A university robotics group needs a vehicle for its experiments in remote inspection. It must go where students shouldn't: into a dusty test hall or a yard, over rubble, look round, pick up a small sample and bring it back. The operator stands within sight and works by radio. The product is a tracked inspection robot with an arm and a gripper.

The group builds it once, in its own workshop and with local suppliers. It will rewire and change the robot for years, so its units must come off with hand tools. The arm must not fall when power goes. If the robot rolls over, its batteries must stay in place. After a fault, people must be able to free the arm and push the robot away.

| Need | Target or limit |
|---|---|
| Number | 1 a year |
| Mass, ready to drive | 130 kg at most |
| Width | 750 mm at most |
| Length, arm folded | 1,450 mm at most |
| Speed on the level | 0.75 m/s at least |
| Ramp, fully loaded | 30° |
| Step to climb | 150 mm |
| Obstacle to straddle | 80 mm high, 400 mm wide |
| Load in the gripper | 2 kg at full reach |
| Instruments on top | 20 kg |
| Pick-up from the floor | 700 mm ahead of the vehicle |
| Object width | up to 80 mm |
| Free play at the gripper, full reach | 5 mm at most |
| Floor tilt while the arm works | 10° |
| Supply | 24 V, 1,100 W |
| Mixed work per charge | 1 hour |
| On-board computer (the group's own) | 256 x 180 x 26 mm, 12 V |
| Emergency stop | reachable at front and rear; works with one welded contact; acts when radio is lost |
| Parts and outside work | EUR 30,000 at most |

# The design

### What the ramp and the full reach ask

Two cases size the robot. The first is the ramp. At the mass limit with both loads aboard it weighs 152 kg, so 152 x 9.81 x sin 30° = 746 N must come from two belts. On a pulley whose belt cords run at 60.5 mm radius, that is 22.6 N m a side.

The second is the arm held straight out. The sample hangs 1.29 m from the shoulder and needs 25 N m. I estimate forearm, wrist and gripper at 3 kg, centred 1 m out (29 N m), and the elbow at 4 kg, 0.44 m out (17 N m). With the upper tube, the shoulder holds about 74 N m.

### Belts that meet a step before the hull does

Each side has four road wheels over 660 mm, a raised drive pulley in front and a raised idler behind. The pulley's axis is 214 mm up, so a 150 mm step meets the sloping belt. A belt flat to its front end would need a front wheel about 250 mm across, twice the size of the others.

The wheels are unsprung. Suspension would add pivots and cost to a robot that moves at walking pace. The belt is a stock toothed T10, 50 mm wide and 2,260 mm long, with lugs; the wheels are placed to suit that length, so no special belt has to be made. Flanges on the end wheels and pulley guide it, so the middle wheels and idler are plain acetal.

A 400 W gearmotor with brake turns each pulley at 25 N m rated and 50 peak. The 38 teeth move 380 mm of belt per turn, which gives 0.84 m/s at 133 rpm. The motors lie end to end across the nose with 43 mm between them. Placed lengthwise they would need bevel gearboxes. Two 6005 bearings carry each pulley's shaft and take the belt's pull.

### Taking up the belt

Driving forward pulls the upper run tight. A roller presses on its back and turns it through about 29.5°; at 1,000 N of tension that is 2 x 1,000 x sin 14.75° = 509 N. An M8 screw moves the roller along a sloping guide through 110 mm. A sliding idler axle would need a long slot in the rail, just where the axle hangs out sideways. To change a belt, the roller is slackened and the idler taken off.

### A steel frame, because the mass limit allows it

Welded aluminium would save several kilograms, but it softens at the welds and costs more to make once. The 130 kg limit leaves room for S235 box tube: 70 x 30 x 2.5 rails above, 50 x 30 x 2 beams below, posts and diagonals between. Sheet-steel floor and side plates close the frame. The drive seats are bored after welding, so distortion doesn't tilt the pulleys. Removable panels are 2 mm aluminium 5052.

Two 12 V, 33 Ah lead-acid batteries lie in a well between the side frames. Lithium would be lighter but dearer, and here low weight helps: the stretched arm moves the centre of gravity of a 100 kg robot by 74 / 981 = 75 mm, against 305 mm from the centre line to a belt's middle. A bar on three posts clamps them. Upside down they pull with 206 N, or 103 N on each 214 mm span of the 36 x 5 bar, which gives about 27 MPa at the hole over the middle post; 5052-H32 yields near 190, which leaves room for the pads' squeeze.

### Three joints without play

Half a degree of play at the shoulder is 11 mm at the sample, which rules out ordinary worm gearmotors. The joints get hollow strain-wave reducers with frameless motors. Much of the budget goes here, and the plain running gear and batteries help to pay for it.

| Joint | Needs | Reducer, rated | Motor x ratio | Brake x ratio |
|---|---|---|---|---|
| Turntable, 10° tilt | 74 x sin 10° = 13 N m | 67 N m | 140 N m | 100 N m |
| Shoulder | 74 N m | 87 N m | 224 N m | 160 N m |
| Elbow | 33 N m | 40 N m | 75 N m | 100 N m |

Motor figures are before losses, and the reducers set the limit.

A powered wrist is tempting. Another drive of the elbow's size has 1.9 kg in its reducer, motor and brake alone. At 1.13 m that adds 21 N m, and the shoulder has 13 left. So the gripper is bolted to a block with eight index holes and is reset by hand in 45° steps.

The upper arm runs 96 mm beside the forearm's plane, so the forearm can fold back beside it, down to 20° between the two. Both tubes are 50 x 2 aluminium. Two kilograms bend the forearm about 0.6 mm; a 30 x 2 tube would bend five times as much.

### A grip that stays shut

A small gearmotor turns an M8 screw, whose nut swings both fingers on parallel links. At 0.5 N m and a friction of 0.2 the screw pulls with about 480 N. Half goes to each finger, through a 15 mm lever against a 60 mm link: about 60 N of grip. With rubber at a friction of 0.5 that holds 60 N, and the sample weighs 20. The thread locks itself without power.

### Cables and stopping

Each joint has its servo drive beside its brake, so one 8 mm cable plugs from joint to joint. A slip ring would allow endless turning but adds cost and a wearing part. A loop round the turret allows 170° each way.

Each of two stop buttons has a contact in both of two relay channels. Either channel removes drive enable and closes all five brakes, and lost radio drops both. Two hold-to-run buttons free the brakes of the arm or the tracks, from the batteries or from a source on the charge socket.

### Making one

Nothing justifies a mould. Most sheet is laser-cut and folded, the louvred panels are punched, tube is sawn, and most round parts are turned. The arm's brackets and most gripper parts are milled from aluminium, so their pockets have cutter-sized corners. The ASA covers are printed. Motors, reducers, bearings, belts and controllers are bought.

### Order of building, and getting back in

The frame is welded and painted first. Then come axles, fan, electronics, batteries, turntable and track drives, then panels, wheels and belts, and the arm last. Lid and decks come off with screws. The batteries lift out behind the electronics plate, which rests on four rubber mounts.

### Check against the brief

**Size and mass.** Width is met at 680 mm over the tensioner guides, and folded length at about 1,290 mm. Mass is planned at 100 kg, but a sum over the pieces comes nearer 114; it should meet 130 and must be weighed.

**Driving.** Speed is met by calculation at 0.84 m/s. The ramp needs 22.6 of 25 N m before belt losses, so it is to be tested, as is the step. If the belts drag with more than about 80 N in all, the gearboxes need a higher ratio. Straddling is met: 97 mm under the well's screw heads, and 428 mm between axle ends.

**Arm.** The 2 kg load is met on estimated masses, with 15 % to spare at the shoulder. Floor pick-up is met at about 860 mm ahead, with the jaws sloping down. Opening is met at 90 mm. Tilt is met for the turntable's torque. Tipping isn't shown: the turret stands only 45 mm behind the front axles, so the centre of gravity must be worked out with the arm stretched ahead, downhill. Without power, the brakes hold each joint with more than it needs. Free play is to be tested.

**Top load.** The 2 mm lid rests on the side flanges, and on rubber buffers on two box tubes. It will sag under 20 kg, so the load must be spread by a board, which isn't in the model yet; to be tested.

**Supply.** 24 V is met. The 1,100 W aren't shown yet, even with a cap on the tracks. Without it, two 400 W track motors, about 60 W for the brakes and 60 W for computer, radio, lamps and fan leave some 180 W for the arm and all losses, and short peaks exceed the limit. So the track controller is set to draw 600 W at most from the batteries for both motors together. Turntable, shoulder and elbow, held to 80, 120 and 60 N m at 30, 20 and 30° a second, give 115 W in all; I allow the arm 360 W, about three times that, for its losses and the gripper. That makes 600 + 60 + 60 + 360 = 1,080 W, without the controllers' logic, which may take 0.9 A or 22 W more. So the draw must be measured with the arm moving, and the cap lowered to suit. At an efficiency of 70 % the cap slows the loaded robot on the 30° ramp to 600 x 0.7 / 746 = 0.56 m/s. On the level, even a drag of a fifth of its weight takes only 358 W at full speed. One hour is to be tested: half of 792 Wh allows about 400 W on average.

**Computer, stop, rollover, recovery.** The computer fits its bay and has a 12 V converter. The stop buttons stand within 100 mm of the tracks' front and rear ends. The stop circuit's layout meets the need, but each channel is to be tested. The battery clamp is met for a slow rollover; a hard landing is to be tested. The brakes can be freed by hand, once the arm is propped, but the force to move arm and tracks through their gears is to be tested. Panels, drives and arm come off with hand tools.

**Cost.** Not costed, so the EUR 30,000 stay open until quotes are in. The stock belt, unsprung wheels, lead-acid batteries, steel frame and absence of moulds serve it.

**Weak spots still open.** There is no powered wrist and no camera on the arm, so the operator must see the work. The only camera is fixed in the nose, and the robot must turn to look round; the group must say if that will do. The deck seams are open, so the hull isn't rainproof; they need seals if the group means to drive in rain, which is still to be asked. The fan's filtered air should keep dust out, to be tested. The joints count motor turns on a coin cell; if it runs flat with the robot off, their zeros must be set again.

design.py (build123d, millimetres) builds the pieces and their assembly, and ends with product, the parts list, where each made piece names the folder of its shop programs. Its other words: bodies: what moves as one, the first standing still; joins: how the copies of a body hold; joints: a tree, each at 0 in the pose drawn; stops: copies that meet at the end of a range; loops: pins that close a linkage; couples: gears, screws, belts and cables; cables: drawn only; order: each copy with the way it comes from, and how far; show: about six seconds of the product at work; bends: pressed aside as the other moves; carries: the load of its use; yearly: how many are made in a year; spec: the ratings, loads, sizes and flows of such a product; drives: what moves each axis; tools: tool points with their payload. Part 1 of 5:

FILE: design.py
"""Tracked inspection robot with a three-joint arm and a parallel gripper. It drives toward -x; its left side is -y."""

import math
from collections import defaultdict, namedtuple
from contextlib import contextmanager
from functools import cache

from build123d import *


# ---------------------------------------------------------------- sizes: running gear
LEFT, RIGHT = -1, 1
TRACK_Y, BELT_W = 305, 50
BELT_BACK, BELT_TOOTH, BELT_CORD, BELT_PITCH, TOOTH_ROOT, TOOTH_TIP = 5.5, 2.5, 0.92, 10, 5.3, 3.5  # T10 to DIN 7721
LUG_H, LUG_BASE, LUG_TIP, LUG_W, LUG_SLIT, LUGS = 18, 32, 8, 37, 2, 47
WHEEL_R, FLANGE_R, IDLER_R, ROLLER_R, WHEEL_W, FLANGE_T = 60, 69, 44, 37, 52, 4
AXLE_Z = WHEEL_R + BELT_TOOTH + BELT_BACK + LUG_H
END_X, MIDDLE_X = 330, 110
IDLER_X, IDLER_Z, DRIVE_X, DRIVE_Z = 446.5, 220, -431, 214  # with the roller's place, they suit a stock belt of 2260
HUB_R, HUB_FACE, RECESS_FLOOR, RECESS_STEP = 24, 21, 8, (45, 12)  # from the track's middle plane
WHEEL_BEARING, WHEEL_SEATS = (17, 22.8, 35, 10), (-24, 10)  # 6003: bore, inner ring, outside, width
AXLE_SHANK, AXLE_THREAD, BUSH_D, BUSH_OUT, WASHER_T = 16, 12, 25, 2, 3
AXLE_COLLAR, AXLE_COLLAR_L, AXLE_FLATS = 27, 9, 24  # a spanner holds the collar's hexagon against the lock nut
PULLEY_TEETH, GROOVE_W, GROOVE_DEPTH, GROOVE_ANGLE, GROOVE_R = 38, 6.57, 3.4, 50, 0.8  # T10 to DIN 7721
PULLEY_R = PULLEY_TEETH * BELT_PITCH / math.tau - BELT_CORD
PULLEY_FLANGE_T, PULLEY_SCREW_R, PULLEY_RECESS_R = 3, 48.5, 42
DRIVE_BEARING, DRIVE_SEATS = (25, 32, 47, 12), (8, 48.5)  # 6005; seats from the gearbox's face
HOUSING_D, HOUSING_FLANGE, HOUSING_FLANGE_T, HOUSING_L = 55, 62, 10.5, 68.5  # the motor's screws pass through rail and flange, and clamp both
MOTOR_FLANGE, MOTOR_FLANGE_T, MOTOR_SCREWS, MOTOR_THREAD = 75, 14, 48, 12
RAIL_BLOCK, RAIL_BLOCK_T, RAIL_BLOCK_MOUTH, HOUSING_SEAT = 64, 24.8, 28, HOUSING_D + 0.4  # the block backs both walls of the rail under the motor's screws
SLEEVE_L, PULLEY_HUB_L, STUB_D, STUB_L = 9, 32, 16, 28
PULLEY_KEY, STUB_KEY, BRAKE_KEY = (8, 7, 25, 4), (5, 5, 20, 3), (2, 2, 8, 1.2)  # DIN 6885 A: width, height, length, depth in the shaft
GUIDE_X, GUIDE_Z, GUIDE_SLOPE, GUIDE_L, GUIDE_T, GUIDE_LEG, GUIDE_LIP = -223, 336, 35, 200, 4, 38, 18
GUIDE_IN, GUIDE_OUT, GUIDE_END, GUIDE_BOLTS, GUIDE_BOLT_DROP = -39, 35, (26, 12), (22, 62, 102), 26  # across: from the track's middle plane
ROLLER_ALONG, ROLLER_DROP, SLACK, TIGHTEN, ADJUSTER_RISE, ADJUSTER_L = 149, 46, 82, 28, 14, 150  # it frees 17 of the belt, or takes up 7.5
FORK_T, FORK_R, POST_D, POST_NECK, POST_H = 3, 28, 16, 10, 24
FORK_PIN, ROLLER_GROOVE = 48, LUG_W + 4  # a second pin in the slot keeps the roller square
SMALL_BEARING = (8, 12.5, 22, 7)  # 608

# ---------------------------------------------------------------- sizes: frame and panels
SIDE_Y, TUBE_W, TUBE_R = 266, 30, 3
INNER_Y = SIDE_Y - TUBE_W
RAIL_H, RAIL_WALL, RAIL_Z, RAIL_FRONT, RAIL_REAR = 70, 2.5, 211, -466, 487
RAIL_TOP, RAIL_BOTTOM = RAIL_Z + RAIL_H / 2, RAIL_Z - RAIL_H / 2
BEAM_H, BEAM_WALL, BEAM_HALF, DIAGONAL_SLOPE = 50, 2, 366, 48
POST_X, LIFT_X, LIFT_D = 195, 220, 32
STRUT_H = RAIL_BOTTOM - AXLE_Z - BEAM_H / 2
PLATE_T, SKIN_T = 3, 2
EDGE_BREAK = 0.3  # round the outlines of the panels that a hand meets
CROSS_HALF = SIDE_Y - PLATE_T
NOSE_X, NOSE_SEAM, NOSE_KNEE, NOSE_TOP_X, NOSE_SCREW_Z, NOSE_SCREWS = -494, 266, 296, -454, 278, (-250, -125, 0, 125, 250)
WING_SCREWS = [(-452, 309), (-403, 281)]
CHIN_KNEE, CHIN_FOOT_X, CHIN_REAR, CHIN_SCREW_X, CHIN_SCREWS, CAMERA_Z = 226, -470, -338, -349, (-200, -70, 70, 200), 245
POD_Y, POD_W, POD_X, POD_KNEE, POD_Z, POD_FOOT_X, POD_HEEL_X, POD_END_X = 170, 126, -483, 186, 152, -454, -395, -374  # a step's nose meets the belts first
DECK_Z, DECK_FRONT, DECK_SEAM, LID_Z = 346, -438, -277, 390  # undersides of the panels
BOX_FRONT, BOX_REAR, LID_REAR, COVER_HALF = -145, 252, 239, 262
TAIL_Z, TAIL_SCREW_Z, TAIL_SCREWS = 206, 229, (-251, -151, -50, 50, 151, 251)
FRONT_LOCK, MID_LOCK, DECK_LOCK, LID_LOCKS, WALL_LOCK = (-352, 216), (-213, 220), (367, 217), [(-106, 222), (203, 222)], (215, 320)
MID_BOLT, LID_BOLT, BOLT_NOTCH, DECK_NOTCH = (-188, 249), (172, 249), 26, (12, 6)
PANEL_TOP, PANEL_BOTTOM, PANEL_REAR, PANEL_CLIP = 378, 213, 242, (292, -34)
PANEL_TOP_SCREWS, PANEL_LOW_SCREWS = [(-136, 367), (48, 367), (232, 367)], [(-28, 224), (140, 224)]
LOUVRE, LOUVRE_X, LOUVRE_Z = (42, 12, 5), (52, 110), (268, 296, 324)  # their ends are the punch's straight slopes
PANEL_HOLES = [(4, [(-45, 365), (134, 365), (-137, 306), (53, 225), (228, 293)]), (7, [(213, 371), (211, 309)])]
USB_AT, CHARGE_AT, SOCKET_D, SOCKET_FLANGE_T = (-37, 293), (-6, 293), 20, 3
CHARGE_SCREWS = [(-9.5, 12), (9.5, -12)]  # on the diagonal of a D-size flange, 19 x 24
CHARGE_D, CHARGE_HOLE = 23.6, 24  # a D-size socket's body and its panel cut-out
LAMP_X, LAMP_Y, LAMP_Z, LAMP_W = -436, 258, 425, 56
LAMP_BOLTS, LAMP_BOSS, LAMP_SHELF, LAMP_BRACKET_T, LAMP_LEAD = [(-418, 329), (-358, 329)], 3, 359, 4, (-308, 289)
BUNDLE_AT, SWITCH_AT, AERIAL_AT = (-257, -198), (-230, -170), (203, 95)
FRONT_STOP, REAR_STOP = (-415, 172), (471, 212)  # one high and inboard on the front deck, one on the tail, away from the turret
RELEASE_BUTTONS, RELEASE_D, RELEASE_DEPTH = [(-40, 328), (0, 328)], 19, 30  # in the right panel; while held, one frees the arm's brakes and one the tracks'
DECK_TAPES = {"Long tape": [(308, -221)], "Middle tape": [(308, -97)], "Short tape": [(304, 61), (344, 61), (389, 61), (303, 250), (350, 250), (391, 250), (445, 250)]}
PANEL_TAPES = [(-112, 352), (80, 351)]
FLOOR_FRONT, WELL_FRONT, WELL_REAR, WELL_Z, FLOOR_KNEE = -360, -168, 170, 100, 452
DRAIN_D, WELL_DRAINS, BAY_DRAIN = 6, [(-150, 215), (0, 215)], (435, 120)
BOX_BEAM, BOX_BEAMS, BOX_BEAM_Z = 20, (-135, 234), 369
LID_BUFFERS, LID_BUFFER_X, DECK_BUFFER = (-150, 0, 150), (-135, 230), (-350, 97)  # they prop the lid and the front deck
LID_SEAL = (9, 470, 12.5)  # foam under the seam between lid and rear cover; 15 high and squeezed to 11, it is drawn 1.5 into the panels
BUNDLE_D, CLIP_RISE, CLIP_REACH, CLIP_T, DECK_CLIP_SCREW, DECK_CLIP_TURN, RING_CLIP_TURN = 12, 8.3, 13.5, 1.8, (-382, -25), 30, 75  # a P-clip at each end of the turntable's loop
SHELF_TUBES, SHELF_MOUNTS, SHELF_ENDS, SHELF_HALF, SHELF_Z, SHELF_T = (-100, 5), (-197, 197), (-122, 22), 205, 291, 6
BATTERY, BATTERY_X, BATTERY_POST_D = (131, 196, 165), 94, 12  # they lift out behind the electronics plate
BATTERY_ROOM, POST_FOAM = 3, 4.5  # at each end of a case, for cases of 194 to 198; foam sleeves on the posts fill it
BATTERY_Y = (BATTERY[1] + BATTERY_POST_D) / 2 + BATTERY_ROOM
BATTERY_POSTS = (-2 * BATTERY_Y, 0, 2 * BATTERY_Y)
POLE, POLE_INSET, POLE_BOOT, POLE_FUSE = (16, 8), 20, (24, 22), (34, 32)  # diameter, height
BATTERY_PAD, PAD_SQUEEZED = (30, 170, 10), 7  # foam under the bar
COMPUTER, COMPUTER_X, TAPE_T = (180, 256, 26), 330, 1.5
COMPUTER_RISE, STRAPS, STRAP_HOLES, COMPUTER_SEATS = 8, (-45, 45), 141, (130, 180)  # on four buffers, so air reaches its underside
PLATE_MODULES = {  # on the electronics plate: length, width, height, place
    "Track controller": (140, 120, 36, (-49, -130)),
    "Contactor": (70, 66, 55, (-86, -33)),
    "Return diode": (60, 38, 20, (-86, 23)),
    "Fuse block": (70, 108, 32, (-14, -12)),
    "Arm socket": (60, 52, 26, (-86, 166)),
}
BAY_MODULES = {  # on the floor beside the computer
    "Converter": (90, 66, 26, (298, -192)),
    "Bus adapter": (46, 52, 20, (410, -182)),
    "Radio": (90, 66, 28, (298, 192)),
}
MODULES, LEDGE_W, LEDGE_H, PORT_PITCH, PORT_DEPTH = PLATE_MODULES | BAY_MODULES, 12, 14, 14, 6
SAFETY_PLUGS = {  # place, height
    "front stop": ((-57, 22), 10), "rear stop": ((-48.5, 37), 10), "lamps": ((-33, 37), 7), "contactor": ((-19, 37), 6), "fan": ((-7, 37), 7), "buttons": ((6, 37), 7),
    "arm": ((24, 37), 7), "tracks": ((45, 37), 7), "supply": ((44, -35), 11), "computer": ((-4, -37), 6)}
SAFETY_BOARD, SAFETY_AT, SAFETY_HOLES, SAFETY_RISE, BOARD_T = (130, 90), (-50, 91), (122, 82), 6, 1.6
FAN, FAN_T, FAN_BORE, FAN_HOLES, FILTER, FILTER_T, FILTER_SEAT, BAFFLE_H = 80, 25, 76, 71.5, 86, 10, 4, 33
INLET_AT, OUTLET_AT = (394, 192), (-250, 0)  # in the floor: filtered air is blown in beside the computer, and leaves under the turntable and by the louvres

# ---------------------------------------------------------------- sizes: arm
TURRET_X, SHOULDER_Z, UPPER_L, UPPER_RISE, FORE_RISE, GRIPPER_DROOP = -285, 482, 440, 30.3, 6.4, 5
ARM_TUBE_X, BASE_Z, BASE_T, BASE_HALF, BASE_BOLT_Y, SLEEVE_D = 98, 320, 10, (113, 110), (-85, 0, 85), 16
DRUM_D, DRUM_TOP, DRUM_BORE, DRUM_PILOT, DRUM_SCREW_R, TURRET_SEAT = 176, 388, 166, 150, 81.5, 358
RING_Z, RING_T, RING_CAPS_R, RING_FLUSH_R, HUB_D, BOSS_D, BOSS_TOP, STOP_R = 389, 12, 63, 78, 140, 100, 409, 65
FOOT_SCREWS, FOOT_DOWELS = [(-41, 0), (41, 0), (-24, -33), (24, -33)], [(-38, 15), (38, 15)]
SHOULDER_SEAT, UPPER_Y, ELBOW_SEAT, PILOT_DEPTH, CARRIER_T = 36, 96, 53, 0.8, 10  # the reducers' outputs stand 1 proud of their cases
ARM_D, ARM_WALL, PLUG_FLANGE, PLUG_T, PLUG_L, PLUG_SCREW_R, PLUG_PILOT, PLUG_CROSS = 50, 2, 58, 8, 45, 17, 22, (12, 34)
Bracket = namedtuple("Bracket", "back foot foot_t plate_t half wall depth corner")
HOUSING = Bracket(60, SHOULDER_Z - BOSS_TOP, 10, CARRIER_T, 64, 5.5, 88, 10.5)
SHOULDER_BRACKET = Bracket(43, 44, 8, 8, 43, 5, 70, 8.5)
ELBOW_BRACKET = Bracket(58, 62, 8, CARRIER_T, 53, 5, 74, 8.5)
SHOULDER_COVER_SCREWS, ELBOW_COVER_SCREWS = [(-48, 5), (46, 5), (51, 80), (-33, 80)], [(-46, 5), (44, 5)]
COVER_WALL, SHOULDER_COVER_DEPTH, HOOD_TOP, HOOD_STEP, HOOD_CAP_T, COVER_CORNER_HOLE = 3, 101, 78, (14, 48), 6, (-54, 80)
CLAMP_L, CLAMP_HALF, CLAMP_ROW, CLAMP_PITCH, CLAMP_GAP, CLAMP_EAR, CLAMP_WINDOW = 80, 38, 31.5, 15, 1, 8, 40
FORE_TAIL, FORE_END, CAP_D, CAP_L, CAP_END, CAP_SCREW, CAP_NUT_SUNK, TIES = -245, 590, 60, 92, -258, -205, 0.4, (60, 350, 586)
LEAD_IN, LEAD_IN_TURN, LEAD_OUT, LEAD_TURN, BUNDLE_WAY = -132, 110, 48, 80, (48, 34)
FORE_SCREW, ELBOW_HOLES = (-158, -110), (-41, 46)
BUS_D, LOOP_D, GRIP_HOLE, SHOULDER_GRIP, ELBOW_GRIP = 8, 6, 16, (50, -46), (-32, 20)  # a plug passes the hole before the split cord grip goes in
COLLAR_D, COLLAR_L, COLLAR_PLUG, NECK_D, NECK_CROSS, NECK_SCREW_R = 58, 15, 30, 32, -13, 22
WRIST_L, BLOCK_BACK, BLOCK_R, BLOCK_HALF, INDEX_R, BLOCK_PILOT = 688, 43, 28, 26, 20, 20
CORE_REAR, CORE_STEP, CORE_FRONT, BAR_REAR, CORE_HALF, BAR_HALF, CORE_H, TONGUE, LID_T = -14, 35, 64, 44, 26, 56, 14, 7.7, 9
PIVOT_X, PIVOT_Y, LINK_L, LINK_SPACING, LINK_T, LINK_R, LINK_ANGLE, PIN_D = 54, 25, 60, 22, 6, 5.5, -5.7, 5
NUT, NUT_PIN_Y, LEVER_SET, SET_SCREW = (14, 30, 15), 10, 7, 9
THRUST_BEARING, THRUST_WASHER_T, THIN_NUT_H, SHIM_T, MOTOR_SOCKET_Z = (8, 16, 5), 1.5, 4, 1, 40  # F8-16M
JAW_L, JAW_HALF, JAW_FACE, JAW_TIP, JAW_POCKET, PAD_T, JAW_OPENING = 69, 20, -6, 3, (17, 63, 15), 3, 90
CORE_SCREWS, ADAPTER_L, ADAPTER_SCREWS, GEARHEAD_SCREWS = [(x, y) for x in (10.5, 29) for y in (-18, 18)], 18, (40, 16), 24

# Hollow strain-wave units and frameless motors, to their catalogue sizes
Drive = namedtuple("Drive", "size flange flange_t pcd screw body depth face length bore shaft out_d out_pcd out_n in_d in_pcd stator stack winding gap_d rotor_bore can_d can_end can_screw_r")
LARGE = Drive(25, 115, 9, 102, 4, 90, 27.5, 21, 55.5, 29, 35, 76, 57, 12, 42, 35.5, 85, 13, 5.5, 63, 51, 96, 56, 44.7)
SMALL = Drive(20, 95, 8, 84, 3, 74, 25.5, 19, 51.5, 21, 26, 62, 46, 8, 34, 27.5, 70, 10, 5, 51, 40, 80, 51, 37)
BRAKE_D, BRAKE_L, BRAKE_PCD, BRAKE_BORE, BRAKE_PLATE_T, BRAKE_GRIP, BOARD_GAP, MAGNET_PROUD, CAN_FLANGE_T = 56, 29, 48, 8, 3, 22, 2.5, 0.2, 8
LEAD_SLOT = 7  # open to the brake plate's edge: the motor's lead is laid in with its plug on
CONTROLLER, CONTROLLER_Y, CONTROLLER_SCREWS, CONTROLLER_FLOOR = (88, 26, 30), 30, [(-20, 48), (20, 48)], 5  # a servo drive beside each brake
BUS_PLUG, BUS_PLUG_IN, BUS_PLUG_OUT = (12, 9), 8, 16
JOINT_SOCKETS = {  # in the controller's face toward the brake: place across it, depth below the brake plate, mouth
    "bus in": (-36, 24, BUS_PLUG), "bus out": (36, 24, BUS_PLUG), "motor": (-36, 13, (9, 7)), "brake": (-26, 13, (5, 5)), "encoder": (32, 13, (5, 7))}

PITCH = {3: 0.5, 4: 0.7, 5: 0.8, 6: 1, 8: 1.25, 12: 1.75}
CLEAR = {3: 3.4, 4: 4.5, 5: 5.5, 6: 6.6, 8: 9}
LOOSE = {4: 5.5, 5: 6.5, 6: 8}  # in panels, whose screws meet nuts on the welded frame
NUT_HOLE = {4: 6, 5: 7, 6: 8}  # for weld nuts (DIN 929) and rivet nuts
WELD_NUT = {4: (9, 3.5), 5: (10, 4), 6: (11, 5)}  # across flats, height
RIVET_NUT = {4: (10.5, 5), 5: (12.5, 6.5)}  # length, length of thread
TIGHT_IN_METAL, TIGHT_IN_ACETAL = 0.012, 0.08  # a bearing's seat is this much smaller than its ring
PIN_TIGHT, SEAT_RELIEF = 0.02, 0.2  # a pressed pin's hole is this much smaller; a second bearing stands this far off its shoulder
SEAT_CHAMFER, PILOT_CHAMFER = 0.6, 0.3  # lead-ins
HEAD_UP, HEAD_DOWN = (Align.CENTER, Align.CENTER, Align.MIN), (Align.CENTER, Align.CENTER, Align.MAX)


# ---------------------------------------------------------------- sketches and features
def polar(r, degrees):
    return r * math.cos(math.radians(degrees)), r * math.sin(math.radians(degrees))


def circle_of(r, count, start=0):
    return [polar(r, start + 360 * k / count) for k in range(count)]


def corners_of(length, width):
    return [(x * length / 2, y * width / 2) for x in (-1, 1) for y in (-1, 1)]


def shifted(points, by):
    return [(x + by[0], y + by[1]) for x, y in points]


def both_sides(*points):
    return [(x, side * y) for x, y in points for side in (LEFT, RIGHT)]


def on_side(side, points):
    """Points (x, z), as they lie on a face that looks to that side."""
    return [(x, -side * z) for x, z in points]


def outline(*corners):
    """A face through corners (x, y), or (x, y, radius) where they are rounded."""
    if sum(a[0] * b[1] - b[0] * a[1] for a, b in zip(corners, corners[1:] + corners[:1])) < 0:
        corners = corners[::-1]
    points, bends = [Vector(c[0], c[1]) for c in corners], []
    for k, (corner, p) in enumerate(zip(corners, points)):
        r = corner[2] if len(corner) > 2 else 0
        back, on = (points[k - 1] - p).normalized(), (points[(k + 1) % len(points)] - p).normalized()
        half = math.radians(back.get_angle(on)) / 2
        bends.append((p + back * (r / math.tan(half)), p + (back + on).normalized() * (r / math.sin(half) - r), p + on * (r / math.tan(half))) if r else (p,))
    edges = []
    for bend, following in zip(bends, bends[1:] + bends[:1]):
        if len(bend) == 3:
            edges.append(Edge.make_three_point_arc(*bend))
        if (bend[-1] - following[0]).length > 1e-6:
            edges.append(Edge.make_line(bend[-1], following[0]))
    return Face(Wire(edges))


def rectangle(x0, y0, x1, y1, r=0):
    return outline((x0, y0, r), (x1, y0, r), (x1, y1, r), (x0, y1, r))


def bent(t, *line):
    """Section of a sheet that lies left of a line and is bent at its corners, with one thickness as inner radius."""
    points = [Vector(*p) for p in line]
    ways = [(b - a).normalized() for a, b in zip(points, points[1:])]
    near, far = [], []
    for p, before, after in zip(points, ways[:1] + ways, ways + ways[-1:]):
        turn = before.cross(after).Z
        q = p + Vector(-before.Y - after.Y, before.X + after.X) * (t / (1 + before.dot(after)))
        radii = (0, 0) if abs(turn) < 1e-9 else (2 * t, t) if turn > 0 else (t, 2 * t)
        near.append((p.X, p.Y, radii[0]))
        far.append((q.X, q.Y, radii[1]))
    return outline(*near, *far[::-1])


def turned(*profile, mode=Mode.ADD):
    """Revolves corners (radius, z) about z; a third number chamfers that corner."""
    points = []
    for k, corner in enumerate(profile):
        p = Vector(*corner[:2])
        neighbours = (profile[k - 1], profile[(k + 1) % len(profile)])
        points += [p + (Vector(*n[:2]) - p).normalized() * corner[2] for n in neighbours] if len(corner) > 2 else [p]
    revolve(Plane.XZ * outline(*[(p.X, p.Y) for p in points]), Axis.Z, mode=mode)


def level(z, up=1):
    """The face at height z that looks up or down, with the piece's own x."""
    return Plane((0, 0, z), (1, 0, 0), (0, 0, up))


def holes(plane, points, d, depth):
    with Locations(plane), Locations(*points):
        Cylinder(d / 2, depth, align=HEAD_DOWN, mode=Mode.SUBTRACT)


def tapped(plane, points, m, depth):
    """Blind threads, drilled three pitches deeper."""
    holes(plane, points, m, depth)
    holes(plane, points, round(m - PITCH[m], 1), depth + 3 * PITCH[m])


def countersunk(plane, points, m, depth):
    holes(plane, points, CLEAR[m], depth)
    with Locations(plane), Locations(*points):
        Cone(0.2, 1.12 * m + 0.2, 1.12 * m, align=HEAD_DOWN, mode=Mode.SUBTRACT)


def chamfered_holes(plane, points, d, wall, sunk=0):
    """In a tube's wall, for a rivet nut's head or for a weld that is dressed flush."""
    holes(plane, points, d, wall)
    with Locations(plane), Locations(*points):
        Cone(d / 2 - 0.5, d / 2 + 1 + sunk, 1.5 + sunk, align=HEAD_DOWN, mode=Mode.SUBTRACT)


def lead_in(plane, points, d, size):
    with Locations(plane), Locations(*points):
        Cone(d / 2 - 0.1, d / 2 + size, size + 0.1, align=HEAD_DOWN, mode=Mode.SUBTRACT)


def radial(r, z, degrees):
    """The face at radius r and height z that looks outward."""
    return Plane((*polar(r, degrees), z), (0, 0, 1), (*polar(1, degrees), 0))


def box_section(w, h, wall):
    return Face(rectangle(-w / 2, -h / 2, w / 2, h / 2, TUBE_R).outer_wire(), [rectangle(wall - w / 2, wall - h / 2, w / 2 - wall, h / 2 - wall, TUBE_R - wall).outer_wire()])


def keyseat(key, r, z):
    """A closed keyseat on the +x side of a shaft of radius r."""
    width, _, length, depth = key
    extrude(radial(r - depth, z, 0) * rectangle(-length / 2, -width / 2, length / 2, width / 2, width / 2), depth + 1, mode=Mode.SUBTRACT)


def fan_opening(plane, depth, at=(0, 0)):
    """Bore and screw holes of an 80 mm fan."""
    holes(plane, [at], FAN_BORE, depth)
    holes(plane, shifted(corners_of(FAN_HOLES, FAN_HOLES), at), CLEAR[4], depth)


def break_edges(sheet, size):
    """Chamfers a sheet's outline on both faces, and follows it round the bends. Size 0 leaves it as cut, before it is brushed."""
    if not size:
        return
    faces, owners, rim = sheet.faces().sort_by(SortBy.AREA), defaultdict(list), []
    for face in faces:
        for edge in face.edges():
            owners[edge].append(face)
    skin = list(faces[-2:])
    for face in skin:
        for edge in face.outer_wire().edges():
            other = next(f for f in owners[edge] if f != face)
            if face.normal_at(edge @ 0.5).dot(other.normal_at(edge @ 0.5)) < 0.99:
                rim.append(edge)
            elif other not in skin:
                skin.append(other)
    chamfer(rim, size)


def guide_point(along, drop):
    """x and z of a point along the tensioner's guide and below its top face."""
    (ax, az), (dx, dz) = polar(along, -GUIDE_SLOPE), polar(drop, -GUIDE_SLOPE - 90)
    return GUIDE_X + ax + dx, GUIDE_Z + az + dz


# ---------------------------------------------------------------- welded frame
def drive_seat(face, centre):
    """The drive housing's bore and its screw holes, cut through rail and block after welding."""
    holes(face, [centre], HOUSING_SEAT, TUBE_W)
    holes(face, shifted(corners_of(MOTOR_SCREWS, MOTOR_SCREWS), centre), CLEAR[6], TUBE_W)


def make_rail():
    with BuildPart() as rail:
        extrude(Plane.YZ.offset(RAIL_FRONT) * box_section(TUBE_W, RAIL_H, RAIL_WALL), RAIL_REAR - RAIL_FRONT)
        side = Plane((0, -TUBE_W / 2, -RAIL_Z), (1, 0, 0), (0, -1, 0))
        drive_seat(side, (DRIVE_X, DRIVE_Z))
        holes(side, [(IDLER_X, IDLER_Z)], BUSH_D, TUBE_W)
        extrude(side * outline((FLOOR_KNEE, RAIL_BOTTOM), (RAIL_REAR, RAIL_BOTTOM), (RAIL_REAR, TAIL_Z)), -TUBE_W, mode=Mode.SUBTRACT)  # the mitre keeps the tail inside the belt
        for y in (LEFT, RIGHT):  # in both walls, so that one rail serves either side
            chamfered_holes(Plane((0, y * TUBE_W / 2, -RAIL_Z), (1, 0, 0), (0, y, 0)), on_side(y, PANEL_LOW_SCREWS), NUT_HOLE[5], RAIL_WALL)
    return rail.part


def make_rail_cap():
    with BuildPart() as cap:
        with BuildSketch():
            RectangleRounded(round(math.hypot(RAIL_REAR - FLOOR_KNEE, TAIL_Z - RAIL_BOTTOM)) - 3, TUBE_W - 1, TUBE_R)
        extrude(amount=SKIN_T)
    return cap.part


def make_beam():
    run = BEAM_H / math.tan(math.radians(DIAGONAL_SLOPE))
    with BuildPart() as beam:
        extrude(Plane.YZ * box_section(TUBE_W, BEAM_H, BEAM_WALL), BEAM_HALF + run, both=True)
        mitres = outline((run - BEAM_HALF, -BEAM_H), (BEAM_HALF - run, -BEAM_H), (BEAM_HALF + run, BEAM_H), (-BEAM_HALF - run, BEAM_H))
        extrude(Plane.XZ * mitres, TUBE_W, both=True, mode=Mode.INTERSECT)
        side = Plane.XZ.offset(TUBE_W / 2)
        holes(side, [(x, 0) for x in (-END_X, -MIDDLE_X, MIDDLE_X, END_X)], BUSH_D, TUBE_W)
        holes(side, [(-LIFT_X, 0), (LIFT_X, 0)], LIFT_D, TUBE_W)
    return beam.part


def make_beam_cap():
    length = round(BEAM_H / math.sin(math.radians(DIAGONAL_SLOPE))) - 1
    with BuildPart() as cap:
        with BuildSketch():
            RectangleRounded(length, TUBE_W - 1, TUBE_R)
        extrude(amount=SKIN_T)
    return cap.part


def make_post():
    with BuildPart() as post:
        extrude(box_section(BEAM_H, TUBE_W, BEAM_WALL), STRUT_H)
    return post.part


def make_diagonal():
    half, run = STRUT_H / math.sin(math.radians(DIAGONAL_SLOPE)) / 2, BEAM_H / math.tan(math.radians(DIAGONAL_SLOPE))
    with BuildPart() as diagonal:
        extrude(Plane.YZ * box_section(TUBE_W, BEAM_H, BEAM_WALL), half + run, both=True)
        mitres = outline((-half - run, -BEAM_H), (half - run, -BEAM_H), (half + run, BEAM_H), (run - half, BEAM_H))
        extrude(Plane.XZ * mitres, TUBE_W, both=True, mode=Mode.INTERSECT)
    return diagonal.part


def make_axle_bush():
    half = TUBE_W / 2 + BUSH_OUT
    with BuildPart() as bush:
        turned((AXLE_SHANK / 2, -half, 0.5), (BUSH_D / 2 - 0.1, -half, 0.5), (BUSH_D / 2 - 0.1, half, 0.5), (AXLE_SHANK / 2, half, 0.5))
    return bush.part


def make_lifting_sleeve():
    with BuildPart() as sleeve:
        Cylinder(LIFT_D / 2, TUBE_W)
        Hole(LIFT_D / 2 - BEAM_WALL)
    return sleeve.part


def make_rail_block():
    """It slides into the rail's front end, and is welded inside the mouth, so both faces of the rail stay flat."""
    with BuildPart() as block:
        with BuildSketch():
            RectangleRounded(RAIL_BLOCK, RAIL_BLOCK, 1)
            Rectangle(RAIL_BLOCK_MOUTH, RAIL_BLOCK, align=(Align.CENTER, Align.MIN), mode=Mode.SUBTRACT)
        extrude(amount=RAIL_BLOCK_T / 2, both=True)
        drive_seat(level(TUBE_W / 2), (0, DRIVE_Z - RAIL_Z))
    return block.part


def make_lock_tab():
    reach = INNER_Y - DECK_LOCK[1]
    with BuildPart() as tab:
        extrude(outline((-15, reach), (-15, -13, 8), (15, -13, 8), (15, reach)), -6)
        holes(level(0), [(0, 0)], 6, 6)
    return tab.part


def make_nose_beam():
    with BuildPart() as beam:
        extrude(Plane.XZ * box_section(TUBE_W, TUBE_W, BEAM_WALL), CROSS_HALF, both=True)
        chamfered_holes(level(TUBE_W / 2), [(0, y) for y in NOSE_SCREWS], NUT_HOLE[5], BEAM_WALL)
    return beam.part


def make_arm_beam():
    with BuildPart() as beam:
        extrude(Plane.XZ * box_section(TUBE_W, TUBE_W, BEAM_WALL), CROSS_HALF, both=True)
        for up in (1, -1):
            chamfered_holes(level(up * TUBE_W / 2, up), [(0, y) for y in BASE_BOLT_Y], SLEEVE_D, BEAM_WALL)
    return beam.part


def make_bolt_sleeve():  # tapped M8
    with BuildPart() as sleeve:
        Cylinder(SLEEVE_D / 2, TUBE_W)
        Hole(8 / 2)
    return sleeve.part


def make_shelf_beam():
    with BuildPart() as beam:
        extrude(Plane.XZ * box_section(TUBE_W, TUBE_W, BEAM_WALL), CROSS_HALF, both=True)
        chamfered_holes(level(TUBE_W / 2), [(0, y) for y in SHELF_MOUNTS], NUT_HOLE[4], BEAM_WALL)
    return beam.part


def make_box_beam():
    with BuildPart() as beam:
        extrude(Plane.XZ * box_section(BOX_BEAM, BOX_BEAM, BEAM_WALL), CROSS_HALF, both=True)
    return beam.part


def lock_flange(start, end, locks):
    """Plan of a side plate's flange: 30 wide, with a tab at each panel screw (place along it, distance from the centre line)."""
    edge = [(start, -1), (start, TUBE_W, 3)]
    for along, y in locks:
        edge += [(along - 20, TUBE_W, 3), (along - 12, SIDE_Y - y + 13, 6), (along + 12, SIDE_Y - y + 13, 6), (along + 20, TUBE_W, 3)]
    return outline(*edge, (end, TUBE_W, 3), (end, -1))


GUIDE_SCREWS = [guide_point(along, GUIDE_BOLT_DROP) for along in GUIDE_BOLTS]
SIDE_NUTS = {4: WING_SCREWS, 5: PANEL_TOP_SCREWS, 6: LAMP_BOLTS + GUIDE_SCREWS}
CHIN_NUTS, STRAP_NUTS = [(CHIN_SCREW_X, y) for y in CHIN_SCREWS], both_sides(*[(COMPUTER_X + x, STRAP_HOLES) for x in STRAPS])


@cache
def make_left_side_plate():
    """Its outer face is y = 0, and the flanges point to +y."""
    t, knee, front, reach = PLATE_T, 2 * PLATE_T, NOSE_X + 2 * SKIN_T, 70
    with BuildPart() as plate:
        corner = (front, CHIN_KNEE + 2), (CHIN_FOOT_X + 0.5, RAIL_BOTTOM + 4), (RAIL_FRONT, RAIL_BOTTOM + 4), (RAIL_FRONT, RAIL_TOP)  # shuts the hull between chin and rail
        web = outline(*corner, (BOX_REAR - knee, RAIL_TOP), (BOX_REAR - knee, LID_Z - knee), (BOX_FRONT, LID_Z - knee), (BOX_FRONT, DECK_Z - knee),
                      (NOSE_TOP_X, DECK_Z - knee), (front, NOSE_KNEE - 3))
        extrude(Plane.XZ * web, -t)
        window = outline((-75, RAIL_TOP + TUBE_W + 1, 10), (25, RAIL_TOP + TUBE_W + 1, 4), (25, 262, 10), (170, 262, 10), (170, 350, 10), (-75, 350, 10))
        extrude(Plane.XZ * window, -t, mode=Mode.SUBTRACT)  # behind the sockets and louvres
        for top, start, end, locks in ((DECK_Z, NOSE_TOP_X + 4, BOX_FRONT - 5, [FRONT_LOCK, MID_LOCK]), (LID_Z, BOX_FRONT, BOX_REAR - knee - 3, LID_LOCKS)):
            flange = extrude(Plane.YZ.offset(start) * bent(t, (reach, top), (0, top), (0, top - knee - 2)), end - start, mode=Mode.PRIVATE)
            add(flange & extrude(level(top - 20) * lock_flange(start, end, locks), 30, mode=Mode.PRIVATE))
            holes(level(top), [(x, SIDE_Y - y) for x, y in locks + [MID_BOLT if top == DECK_Z else LID_BOLT]], NUT_HOLE[6], t)
        low, high = RAIL_TOP + 4, LID_Z - knee - 3
        flange = extrude(level(low) * bent(t, (BOX_REAR - knee - 2, 0), (BOX_REAR, 0), (BOX_REAR, reach)), high - low, mode=Mode.PRIVATE)
        back = Plane((BOX_REAR + 5, 0, 0), (0, 0, 1), (-1, 0, 0))
        add(flange & extrude(back * lock_flange(low, high, [WALL_LOCK[::-1]]), 30, mode=Mode.PRIVATE))
        holes(Plane.YZ.offset(BOX_REAR), [(SIDE_Y - WALL_LOCK[0], WALL_LOCK[1])], NUT_HOLE[6], t)
        for m, points in SIDE_NUTS.items():
            holes(Plane.XZ, points, NUT_HOLE[m], t)
        holes(Plane.XZ, [LAMP_LEAD], 12.3, t)  # M12 gland
    return plate.part


def make_right_side_plate():
    with BuildPart() as plate:
        add(mirror(make_left_side_plate(), Plane.XZ, mode=Mode.PRIVATE))
    return plate.part


def make_floor():
    t = SKIN_T
    with BuildPart() as floor:
        section = bent(t, (FLOOR_FRONT, RAIL_BOTTOM), (WELL_FRONT, RAIL_BOTTOM), (WELL_FRONT, WELL_Z), (WELL_REAR, WELL_Z), (WELL_REAR, RAIL_BOTTOM),
                       (FLOOR_KNEE, RAIL_BOTTOM), (RAIL_REAR, TAIL_Z))
        extrude(Plane.XZ * section, INNER_Y, both=True)
        holes(level(RAIL_BOTTOM + t), CHIN_NUTS + STRAP_NUTS + module_screws(BAY_MODULES), NUT_HOLE[4], t)
        holes(level(WELL_Z + t), [(BATTERY_X, y) for y in BATTERY_POSTS], CLEAR[6], t)
        holes(level(WELL_Z + t), both_sides(*WELL_DRAINS), DRAIN_D, t)
        holes(level(RAIL_BOTTOM + t), both_sides(BAY_DRAIN), DRAIN_D, t)
        for at in (INLET_AT, OUTLET_AT):
            fan_opening(level(RAIL_BOTTOM + t), t, at)
    return floor.part


def make_well_side():
    half, height = (WELL_REAR - WELL_FRONT) / 2 - SKIN_T - 0.3, RAIL_BOTTOM - WELL_Z + 8
    with BuildPart() as side:
        extrude(rectangle(-half, 0, half, height, 3), SKIN_T / 2, both=True)
    return side.part


def make_tail_plate(edge=EDGE_BREAK):
    with BuildPart() as plate:
        extrude(rectangle(-SIDE_Y, TAIL_Z - 2, SIDE_Y, RAIL_TOP, 3), PLATE_T)
        holes(level(PLATE_T), [(y, TAIL_SCREW_Z) for y in TAIL_SCREWS], NUT_HOLE[5], PLATE_T)
        break_edges(plate, edge)
    return plate.part


# ---------------------------------------------------------------- panels
def make_tail_strip(edge=EDGE_BREAK):
    with BuildPart() as strip:
        extrude(rectangle(-SIDE_Y, TAIL_Z, SIDE_Y, RAIL_TOP - 3, 2), SKIN_T)
        holes(level(SKIN_T), [(y, TAIL_SCREW_Z) for y in TAIL_SCREWS], LOOSE[5], SKIN_T)
        break_edges(strip, edge)
    return strip.part


def make_nose_cover(edge=EDGE_BREAK):
    t, top = SKIN_T, DECK_Z + SKIN_T
    knee, crest = Vector(NOSE_X, 0, NOSE_KNEE), Vector(NOSE_TOP_X, 0, top)
    way = (crest - knee).normalized()
    inward = Vector(way.Z, 0, -way.X)
    first, last = knee + way * 3, crest - way * 3
    low, high = first + inward * 2 * t, last + inward * 2 * t
    with BuildPart() as wing:
        shape = outline((low.X, low.Z), (high.X, high.Z), (-443, high.Z - 4), (-443, 315, 3), (-390, 303, 6), (-390, NOSE_SEAM - 5, 4), (NOSE_X + 1, NOSE_SEAM - 5, 3), (NOSE_X + 1, NOSE_KNEE - 6))
        extrude(Plane.XZ * shape, t / 2, both=True)
        break_edges(wing, edge)
    with BuildPart() as nose:
        extrude(Plane.XZ * bent(t, (DECK_FRONT - 1, top), (NOSE_TOP_X, top), (NOSE_X, NOSE_KNEE), (NOSE_X, NOSE_SEAM)), SIDE_Y - t, both=True)
        break_edges(nose, edge)
        for side in (LEFT, RIGHT):
            across = Plane(first, inward, way)
            corner = [(2 * t + 2, side * (SIDE_Y + t)), (0, side * (SIDE_Y + t)), (0, side * (SIDE_Y - t - 2))]
            extrude(across * bent(t, *corner[::side]), (last - first).length)
            with Locations((0, side * (SIDE_Y + t / 2), 0)):
                add(wing.part)
        holes(Plane.XZ.offset(SIDE_Y + t), WING_SCREWS, LOOSE[4], 2 * (SIDE_Y + t))
        holes(Plane.YZ.offset(NOSE_X + t), [(y, NOSE_SCREW_Z) for y in NOSE_SCREWS], LOOSE[5], t)
    return nose.part


def make_chin(edge=EDGE_BREAK):
    t, front, belly = SKIN_T, NOSE_X + SKIN_T, RAIL_BOTTOM - SKIN_T
    foot = Vector(CHIN_FOOT_X, 0, belly)
    down = (foot - Vector(front, 0, CHIN_KNEE)).normalized()
    with BuildPart() as chin:
        extrude(Plane.XZ * bent(t, (front, NOSE_KNEE - 4), (front, CHIN_KNEE), (CHIN_FOOT_X, belly), (CHIN_REAR, belly)), SIDE_Y, both=True)
        with Locations(Plane(foot - down * 6, (0, 1, 0), down)), Locations((-SIDE_Y, 0), (SIDE_Y, 0)):
            Box(2 * (TUBE_W + 1), 400, 200, align=HEAD_UP, mode=Mode.SUBTRACT)  # the belly passes between the side frames
        for side in (LEFT, RIGHT):  # the gearboxes look into their pods
            window = rectangle(CHIN_FOOT_X + 14, side * POD_Y - POD_W / 2 + 8, POD_HEEL_X, side * POD_Y + POD_W / 2 - 8, 6)
            extrude(level(belly) * window, t, mode=Mode.SUBTRACT)
        holes(level(belly + t), CHIN_NUTS, LOOSE[4], t)
        holes(Plane.YZ.offset(front + t), [(y, NOSE_SCREW_Z) for y in NOSE_SCREWS], LOOSE[5], t)
        holes(Plane.YZ.offset(front + t), [(0, CAMERA_Z)], 8.2, t)
        break_edges(chin, edge)
    return chin.part


def pod_line():
    return [(NOSE_X + SKIN_T, CHIN_KNEE - 5.2), (POD_X, POD_KNEE), (POD_FOOT_X, POD_Z), (POD_HEEL_X, POD_Z), (POD_END_X, RAIL_BOTTOM - 2 * SKIN_T)]


def make_pod():
    with BuildPart() as pod:
        extrude(Plane.XZ * bent(SKIN_T, *pod_line()), POD_W / 2 - SKIN_T, both=True)
        holes(level(POD_Z + SKIN_T), [(POD_HEEL_X - 15, 0)], DRAIN_D, SKIN_T)
    return pod.part


def make_pod_cheek():
    top, knee, foot, heel, end = pod_line()
    belly = RAIL_BOTTOM - SKIN_T
    on_slope = top[0] + (CHIN_FOOT_X - top[0]) * (CHIN_KNEE - top[1]) / (CHIN_KNEE - belly)
    with BuildPart() as cheek:
        shape = outline(top, (*knee, 2 * SKIN_T), (*foot, 2 * SKIN_T), (*heel, 2 * SKIN_T), end, (end[0], belly), (CHIN_FOOT_X, belly), (on_slope, top[1]))
        extrude(shape, SKIN_T / 2, both=True)
    return cheek.part


def make_front_deck(edge=EDGE_BREAK):
    gap = DRUM_D / 2 + 1.5
    with BuildPart() as deck:
        extrude(rectangle(DECK_FRONT, -COVER_HALF, DECK_SEAM - 0.5, COVER_HALF, 2), SKIN_T)
        extrude(rectangle(TURRET_X - gap, -gap, TURRET_X + 2 * gap, gap, gap), SKIN_T, mode=Mode.SUBTRACT)
        holes(level(SKIN_T), both_sides(FRONT_LOCK), LOOSE[6], SKIN_T)
        extrude(rectangle(DECK_SEAM - DECK_NOTCH[0], -SIDE_Y, DECK_SEAM + 4, DECK_NOTCH[1] - COVER_HALF, 2), SKIN_T, mode=Mode.SUBTRACT)
        holes(level(SKIN_T), [FRONT_STOP], 22.3, SKIN_T)  # IEC 60947 panel hole
        chamfered_holes(level(SKIN_T), [DECK_CLIP_SCREW], NUT_HOLE[5], SKIN_T)
        break_edges(deck, edge)
    return deck.part


def bolt_notches(bolt):
    """The panel passes round a bolt in each side plate's flange."""
    (x, y), half = bolt, BOLT_NOTCH / 2
    for side in (LEFT, RIGHT):
        extrude(rectangle(x - half, side * (y - half), x + half, side * (y + BOLT_NOTCH), 4), SKIN_T, mode=Mode.SUBTRACT)


def make_middle_deck(edge=EDGE_BREAK):
    t = SKIN_T
    with BuildPart() as deck:
        extrude(Plane.XZ * bent(t, (DECK_SEAM + 0.5, 0), (BOX_FRONT, 0), (BOX_FRONT, LID_Z - DECK_Z - 0.5)), COVER_HALF, both=True)
        holes(level(t), [(TURRET_X, 0)], DRUM_D + 3, t)
        holes(level(t), both_sides(MID_LOCK), LOOSE[6], t)
        bolt_notches(MID_BOLT)
        holes(level(t), [BUNDLE_AT], 20, t)
        extrude(rectangle(DECK_SEAM, BUNDLE_AT[1] - BUNDLE_D / 2, BUNDLE_AT[0], BUNDLE_AT[1] + BUNDLE_D / 2), t, mode=Mode.SUBTRACT)  # the deck comes off the bundle
        holes(level(t), [SWITCH_AT], 22.3, t)  # IEC 60947 panel hole
        break_edges(deck, edge)
    return deck.part


def make_lid(edge=EDGE_BREAK):
    with BuildPart() as lid:
        extrude(outline((BOX_FRONT - SKIN_T, -COVER_HALF, 3), (LID_REAR, -COVER_HALF, 3), (LID_REAR, COVER_HALF, 3), (BOX_FRONT - SKIN_T, COVER_HALF, 3)), SKIN_T)
        holes(level(SKIN_T), both_sides(*LID_LOCKS), LOOSE[6], SKIN_T)
        bolt_notches(LID_BOLT)
        extrude(rectangle(LID_REAR - 15, 191, LID_REAR + 4, 195, 2), SKIN_T, mode=Mode.SUBTRACT)  # the aerial's lead
        break_edges(lid, edge)
    return lid.part


def make_rear_cover(edge=EDGE_BREAK):
    t = SKIN_T
    with BuildPart() as cover:
        extrude(Plane.XZ * bent(t, (LID_REAR + 1, LID_Z), (BOX_REAR, LID_Z), (BOX_REAR, RAIL_TOP), (RAIL_REAR + PLATE_T, RAIL_TOP)), COVER_HALF, both=True)
        for side in (LEFT, RIGHT):  # the wall's edges are folded round the side plates
            corner = [(PANEL_REAR + 1, side * SIDE_Y), (BOX_REAR, side * SIDE_Y), (BOX_REAR, side * (COVER_HALF - 1))]
            extrude(level(RAIL_TOP + 3 * t) * bent(t, *corner[::side]), LID_Z - RAIL_TOP - 5 * t)
        holes(level(RAIL_TOP + t), both_sides(DECK_LOCK), LOOSE[6], t)
        holes(level(RAIL_TOP + t), [REAR_STOP], 22.3, t)  # IEC 60947 panel hole
        holes(Plane.YZ.offset(BOX_REAR + t), [(side * WALL_LOCK[0], WALL_LOCK[1]) for side in (LEFT, RIGHT)], LOOSE[6], t)
        break_edges(cover, edge)
    return cover.part


@cache
def louvred_panel(edge):
    t, (length, width, height) = SKIN_T, LOUVRE
    with BuildPart() as hood:
        extrude(Plane.YZ * outline((-width / 2, 0), (width / 2, 0), (-width / 2, height)), length / 2, both=True)
        extrude(Plane.XZ * outline((-length / 2, 0), (length / 2, 0), (length / 2 - height, height), (height - length / 2, height)), width, both=True, mode=Mode.INTERSECT)
    with BuildPart() as panel:
        extrude(outline((BOX_FRONT, PANEL_TOP), (BOX_FRONT, PANEL_CLIP[0]), (PANEL_CLIP[1], PANEL_BOTTOM), (PANEL_REAR, PANEL_BOTTOM), (PANEL_REAR, PANEL_TOP)), t)
        holes(level(t), PANEL_TOP_SCREWS + PANEL_LOW_SCREWS, LOOSE[5], t)
        for d, points in PANEL_HOLES:
            holes(level(t), points, d, t)
            if edge:
                lead_in(level(t), points, d, edge)
        for z, mode in ((t, Mode.ADD), (0, Mode.SUBTRACT)):
            with Locations(*[(x, y, z) for x in LOUVRE_X for y in LOUVRE_Z]):
                add(hood.part, mode=mode)
    return panel.part


def make_left_panel(edge=EDGE_BREAK):
    with BuildPart() as panel:
        add(louvred_panel(edge))
        holes(level(SKIN_T), [USB_AT], SOCKET_D + 0.4, SKIN_T)
        holes(level(SKIN_T), [CHARGE_AT], CHARGE_HOLE, SKIN_T)
        holes(level(SKIN_T), shifted(CHARGE_SCREWS, CHARGE_AT), CLEAR[3], SKIN_T)
        break_edges(panel, edge)
    return panel.part

def make_right_panel(edge=EDGE_BREAK):
    with BuildPart() as panel:
        add(mirror(louvred_panel(edge), Plane.YZ, mode=Mode.PRIVATE))
        holes(level(SKIN_T), [(-x, z) for x, z in RELEASE_BUTTONS], RELEASE_D + 0.2, SKIN_T)
        break_edges(panel, edge)
    return panel.part


def make_panel_rosette():
    with BuildPart() as rosette:
        turned((CLEAR[6] / 2, 0), (14, 0), (14, 1.5), (10, 4.5), (7, 4.5, 0.5), (7, 2), (CLEAR[6] / 2, 2))
    return rosette.part


@cache
def make_left_lamp_bracket():
    """Its legs lie on y = 0."""
    t, upright, top = LAMP_BRACKET_T, SIDE_Y - LAMP_Y + LAMP_W / 2 + LAMP_BOSS, LAMP_Z + 16
    (front, foot), (rear, _) = LAMP_BOLTS
    with BuildPart() as bracket:
        extrude(Plane.YZ.offset(front - 11) * bent(t, (upright, LAMP_SHELF + 12), (upright, LAMP_SHELF), (-t, LAMP_SHELF), (-t, foot - 11)), rear - front + 22)
        extrude(Plane.XZ.offset(-upright) * outline((front - 11, LAMP_SHELF + 12), (rear + 11, LAMP_SHELF + 12), (rear - 16, top, 8), (LAMP_X - 16, top, 12), (LAMP_X - 16, LAMP_Z - 14, 12)), -t)
        extrude(Plane.XZ * rectangle(front + 11, foot - 20, rear - 11, LAMP_SHELF - 14, 4), t, mode=Mode.SUBTRACT)
        holes(Plane.XZ.offset(t), LAMP_BOLTS, CLEAR[6], t)
        holes(Plane.XZ.offset(-upright), [(LAMP_X, LAMP_Z)], CLEAR[8], t)
    return bracket.part


def make_right_lamp_bracket():
    with BuildPart() as bracket:
        add(mirror(make_left_lamp_bracket(), Plane.XZ, mode=Mode.PRIVATE))
    return bracket.part


# ---------------------------------------------------------------- wheels; z points outward from the track's middle plane
def wheel_bore(tight):
    """The side of a wheel's section that holds its two bearings, from the outer face inward."""
    (inner, outer), seat, width = WHEEL_SEATS, (WHEEL_BEARING[2] - tight) / 2, WHEEL_BEARING[3]
    return [(seat, HUB_FACE, 0.5), (seat, outer - SEAT_RELIEF), (seat - 2.5, outer - SEAT_RELIEF), (seat - 2.5, inner + width), (seat, inner + width), (seat, -WHEEL_W / 2, 0.5)]


def wheel_recess(outer, floor, face):
    turned((HUB_R, floor), (outer, floor), (outer, face), (HUB_R, face), mode=Mode.SUBTRACT)


def make_end_wheel():
    half, face = WHEEL_W / 2, WHEEL_W / 2 + FLANGE_T
    with BuildPart() as wheel:
        turned(*wheel_bore(TIGHT_IN_METAL), (WHEEL_R - 9, -half), (WHEEL_R - 9, -face, 1), (FLANGE_R, -face, 1), (FLANGE_R, -half), (WHEEL_R, -half), (WHEEL_R, half), (FLANGE_R, half), (FLANGE_R, face, 1),
               (WHEEL_R - 9, face, 1), (WHEEL_R - 9, HUB_FACE))
        wheel_recess(WHEEL_R - 9, RECESS_STEP[1], HUB_FACE)
        wheel_recess(RECESS_STEP[0], RECESS_FLOOR - 4, RECESS_STEP[1])
        wheel_recess(WHEEL_R - 9, -RECESS_FLOOR + 4, -half)
    return wheel.part


def plain_wheel(r, recess):
    half = WHEEL_W / 2
    with BuildPart() as wheel:
        turned(*wheel_bore(TIGHT_IN_ACETAL), (r, -half, 1.5), (r, half, 1.5), (recess, half, 1), (recess, HUB_FACE))
        wheel_recess(recess, RECESS_FLOOR, HUB_FACE)
    return wheel.part


def make_middle_wheel():
    return plain_wheel(WHEEL_R, 37)


def make_idler():
    return plain_wheel(IDLER_R, 33)


def make_stub_axle():
    seat, tip = SIDE_Y + BUSH_OUT - TRACK_Y, WHEEL_SEATS[1] + WHEEL_BEARING[3] - 0.5
    shank, journal, thread = seat - TUBE_W - 2 * BUSH_OUT + 4, WHEEL_BEARING[0] / 2, AXLE_THREAD / 2
    with BuildPart() as axle:
        turned((0, shank - 24), (thread, shank - 24, 1.2), (thread, shank - 4.15), (thread - 1.3, shank - 4.15), (thread - 1.3, shank), (AXLE_SHANK / 2 - 0.1, shank, 0.5), (AXLE_SHANK / 2 - 0.1, seat),
               (AXLE_COLLAR / 2, seat), (AXLE_COLLAR / 2, seat + AXLE_COLLAR_L, 0.5), (11, seat + AXLE_COLLAR_L), (11, WHEEL_SEATS[0]), (journal, WHEEL_SEATS[0]), (journal, tip, 0.5), (0, tip))
        with BuildSketch(level(seat)):
            Circle(AXLE_COLLAR)
            RegularPolygon(AXLE_FLATS / 2, 6, major_radius=False, mode=Mode.SUBTRACT)
        extrude(amount=AXLE_COLLAR_L, mode=Mode.SUBTRACT)
        tapped(level(tip), [(0, 0)], 8, 16)
    return axle.part


def spacer(bore, outside, length):
    with BuildPart() as ring:
        turned((bore / 2, 0, 0.3), (outside / 2, 0, 0.3), (outside / 2, length, 0.3), (bore / 2, length, 0.3))
    return ring.part


def make_wheel_spacer():
    return spacer(WHEEL_BEARING[0] + 0.2, 22, WHEEL_SEATS[1] - WHEEL_SEATS[0] - WHEEL_BEARING[3])


def make_axle_washer():
    return spacer(8.4, 22, WASHER_T)


# ---------------------------------------------------------------- track drive; z points outward from the gearbox's face
GEARBOX_Y = INNER_Y - HOUSING_FLANGE_T
PULLEY_SEAT = DRIVE_SEATS[1] + DRIVE_BEARING[3] + SLEEVE_L
PULLEY_KEY_Z, STUB_KEY_Z = PULLEY_SEAT + PULLEY_HUB_L / 2, -STUB_L / 2


def make_drive_housing():
    seat, (inner, outer), half = (DRIVE_BEARING[2] - TIGHT_IN_METAL) / 2, DRIVE_SEATS, HOUSING_FLANGE / 2
    with BuildPart() as housing:
        extrude(Face(rectangle(-half, -half, half, half, half - MOTOR_SCREWS / 2).outer_wire(), [Wire.make_circle(seat + 2)]), HOUSING_FLANGE_T)
        turned((seat, 0, 0.5), (HOUSING_D / 2, 0), (HOUSING_D / 2, HOUSING_L, 1), (seat, HOUSING_L, 0.7),
               (seat, outer - SEAT_RELIEF), (seat - 2.5, outer - SEAT_RELIEF), (seat - 2.5, inner + DRIVE_BEARING[3]), (seat, inner + DRIVE_BEARING[3]))
        holes(level(HOUSING_FLANGE_T), corners_of(MOTOR_SCREWS, MOTOR_SCREWS), CLEAR[6], HOUSING_FLANGE_T)
    return housing.part


def make_drive_shaft():
    r, end = DRIVE_BEARING[0] / 2, PULLEY_SEAT + PULLEY_HUB_L - 0.5
    with BuildPart() as shaft:
        turned((0, -STUB_L), (STUB_D / 2 - 0.015, -STUB_L, 1), (STUB_D / 2 - 0.015, 3), (15.5, 3, 0.5), (15.5, DRIVE_SEATS[0]), (r, DRIVE_SEATS[0]), (r, end, 1), (0, end))
        tapped(level(end), [(0, 0)], 8, 16)
        keyseat(PULLEY_KEY, r, PULLEY_KEY_Z)
        keyseat(STUB_KEY, STUB_D / 2, STUB_KEY_Z)
    return shaft.part


def make_drive_spacer():
    return spacer(DRIVE_BEARING[0] + 0.2, 31, DRIVE_SEATS[1] - DRIVE_SEATS[0] - DRIVE_BEARING[3])


def make_seal_sleeve():
    return spacer(DRIVE_BEARING[0] + 0.05, 30, SLEEVE_L)


def make_drive_washer():
    return spacer(8.4, 32, WASHER_T)


def pulley_teeth():
    """Section of a T10 toothed bar, with a tooth on +x."""
    rim = math.sqrt(PULLEY_R ** 2 - (GROOVE_W / 2) ** 2)
    flank = [(r, GROOVE_W / 2 + (r - rim) * math.tan(math.radians(GROOVE_ANGLE / 2))) for r in (PULLEY_R - GROOVE_DEPTH, PULLEY_R + 1)]
    with BuildSketch(mode=Mode.PRIVATE) as section:
        Circle(PULLEY_R)
        with PolarLocations(0, PULLEY_TEETH):
            add(outline(*flank, *[(r, -y) for r, y in flank[::-1]]), mode=Mode.SUBTRACT)
        fillet(section.vertices(), GROOVE_R)
    return Rot(0, 0, 180 / PULLEY_TEETH) * section.face()


def make_drive_pulley():
    half, hub = WHEEL_W / 2, GEARBOX_Y + PULLEY_SEAT - TRACK_Y
    with BuildPart() as pulley:
        extrude(pulley_teeth(), half, both=True)
        holes(level(-half, -1), [(0, 0)], HOUSING_D + 7, hub + half)  # over the bearing housing
        holes(level(half), [(0, 0)], 2 * PULLEY_RECESS_R, half - hub - PULLEY_HUB_L)
        wheel_recess(PULLEY_RECESS_R, RECESS_FLOOR - 2, half)
        holes(level(half), [(0, 0)], DRIVE_BEARING[0] + 0.03, WHEEL_W)
        extrude(rectangle(0, -PULLEY_KEY[0] / 2, DRIVE_BEARING[0] / 2 + 3.3, PULLEY_KEY[0] / 2), half, both=True, mode=Mode.SUBTRACT)  # DIN 6885 keyway
        for face in (level(half), level(-half, -1)):
            tapped(face, circle_of(PULLEY_SCREW_R, 6), 3, 9)
    return pulley.part


def make_pulley_flange():
    with BuildPart() as flange:
        with BuildSketch():
            Circle(FLANGE_R - 1)
            Circle(PULLEY_RECESS_R, mode=Mode.SUBTRACT)
        extrude(amount=PULLEY_FLANGE_T)
        countersunk(level(PULLEY_FLANGE_T), circle_of(PULLEY_SCREW_R, 6), 3, PULLEY_FLANGE_T)
    return flange.part


# ---------------------------------------------------------------- tensioner; x runs down the guide, z = 0 is its top face
@cache
def make_right_guide():
    t, (root, tip), knee, top = GUIDE_T, GUIDE_END, ADJUSTER_RISE, ADJUSTER_RISE + 12
    with BuildPart() as guide:
        section = bent(t, (GUIDE_OUT, -GUIDE_LIP), (GUIDE_OUT, 0), (GUIDE_IN, 0), (GUIDE_IN, -GUIDE_LEG))
        extrude(Plane.XZ * bent(t, (GUIDE_L - 2 * t - 2, -t), (GUIDE_L, -t), (GUIDE_L, top)), root, both=True)
        extrude(Plane.YZ * outline((-root, -t), (root, -t), (root, knee), (tip, top), (-tip, top), (-root, knee)), GUIDE_L, mode=Mode.INTERSECT)
        extrude(Plane.YZ * section, GUIDE_L - 2 * t)
        half = POST_NECK / 2 + 0.15
        extrude(rectangle(ROLLER_ALONG - SLACK - FORK_PIN - half, -half, ROLLER_ALONG + TIGHTEN + half, half, half), -t, mode=Mode.SUBTRACT)
        holes(Plane.XZ.offset(-GUIDE_IN), [(x, -GUIDE_BOLT_DROP) for x in GUIDE_BOLTS], CLEAR[6], t)
        holes(Plane.YZ.offset(GUIDE_L), [(0, ADJUSTER_RISE)], 8.3, t)
    return guide.part


def make_left_guide():
    with BuildPart() as guide:
        add(mirror(make_right_guide(), Plane.XZ, mode=Mode.PRIVATE))
    return guide.part


FORK_TOP, FORK_HALF = ROLLER_DROP - GUIDE_T - 0.1, BELT_W / 2 + 1


def make_fork_cheek():
    """The roller's axis is z."""
    top = FORK_TOP - FORK_T / 2  # leaves a corner for the weld
    with BuildPart() as cheek:
        extrude(outline((-FORK_R, top), (-FORK_R, -FORK_R, FORK_R), (FORK_R, -FORK_R, FORK_R), (FORK_R, top)), FORK_T)
        holes(level(FORK_T), [(0, 0)], CLEAR[5], FORK_T)
    return cheek.part


def make_fork_bridge():
    half = [(FORK_R, FORK_HALF), (-FORK_R, FORK_HALF), (-FORK_PIN - 10, 9, 5)]
    with BuildPart() as bridge:
        extrude(outline(*half, *[(c[0], -c[1], *c[2:]) for c in half[::-1]]), FORK_T)
        holes(level(FORK_T), [(0, 0)], CLEAR[6], FORK_T)
        holes(level(FORK_T), [(-FORK_PIN, 0)], POST_NECK, FORK_T)
    return bridge.part


def make_fork_pin():
    return make_pin(POST_NECK - 0.05, FORK_T + GUIDE_T)
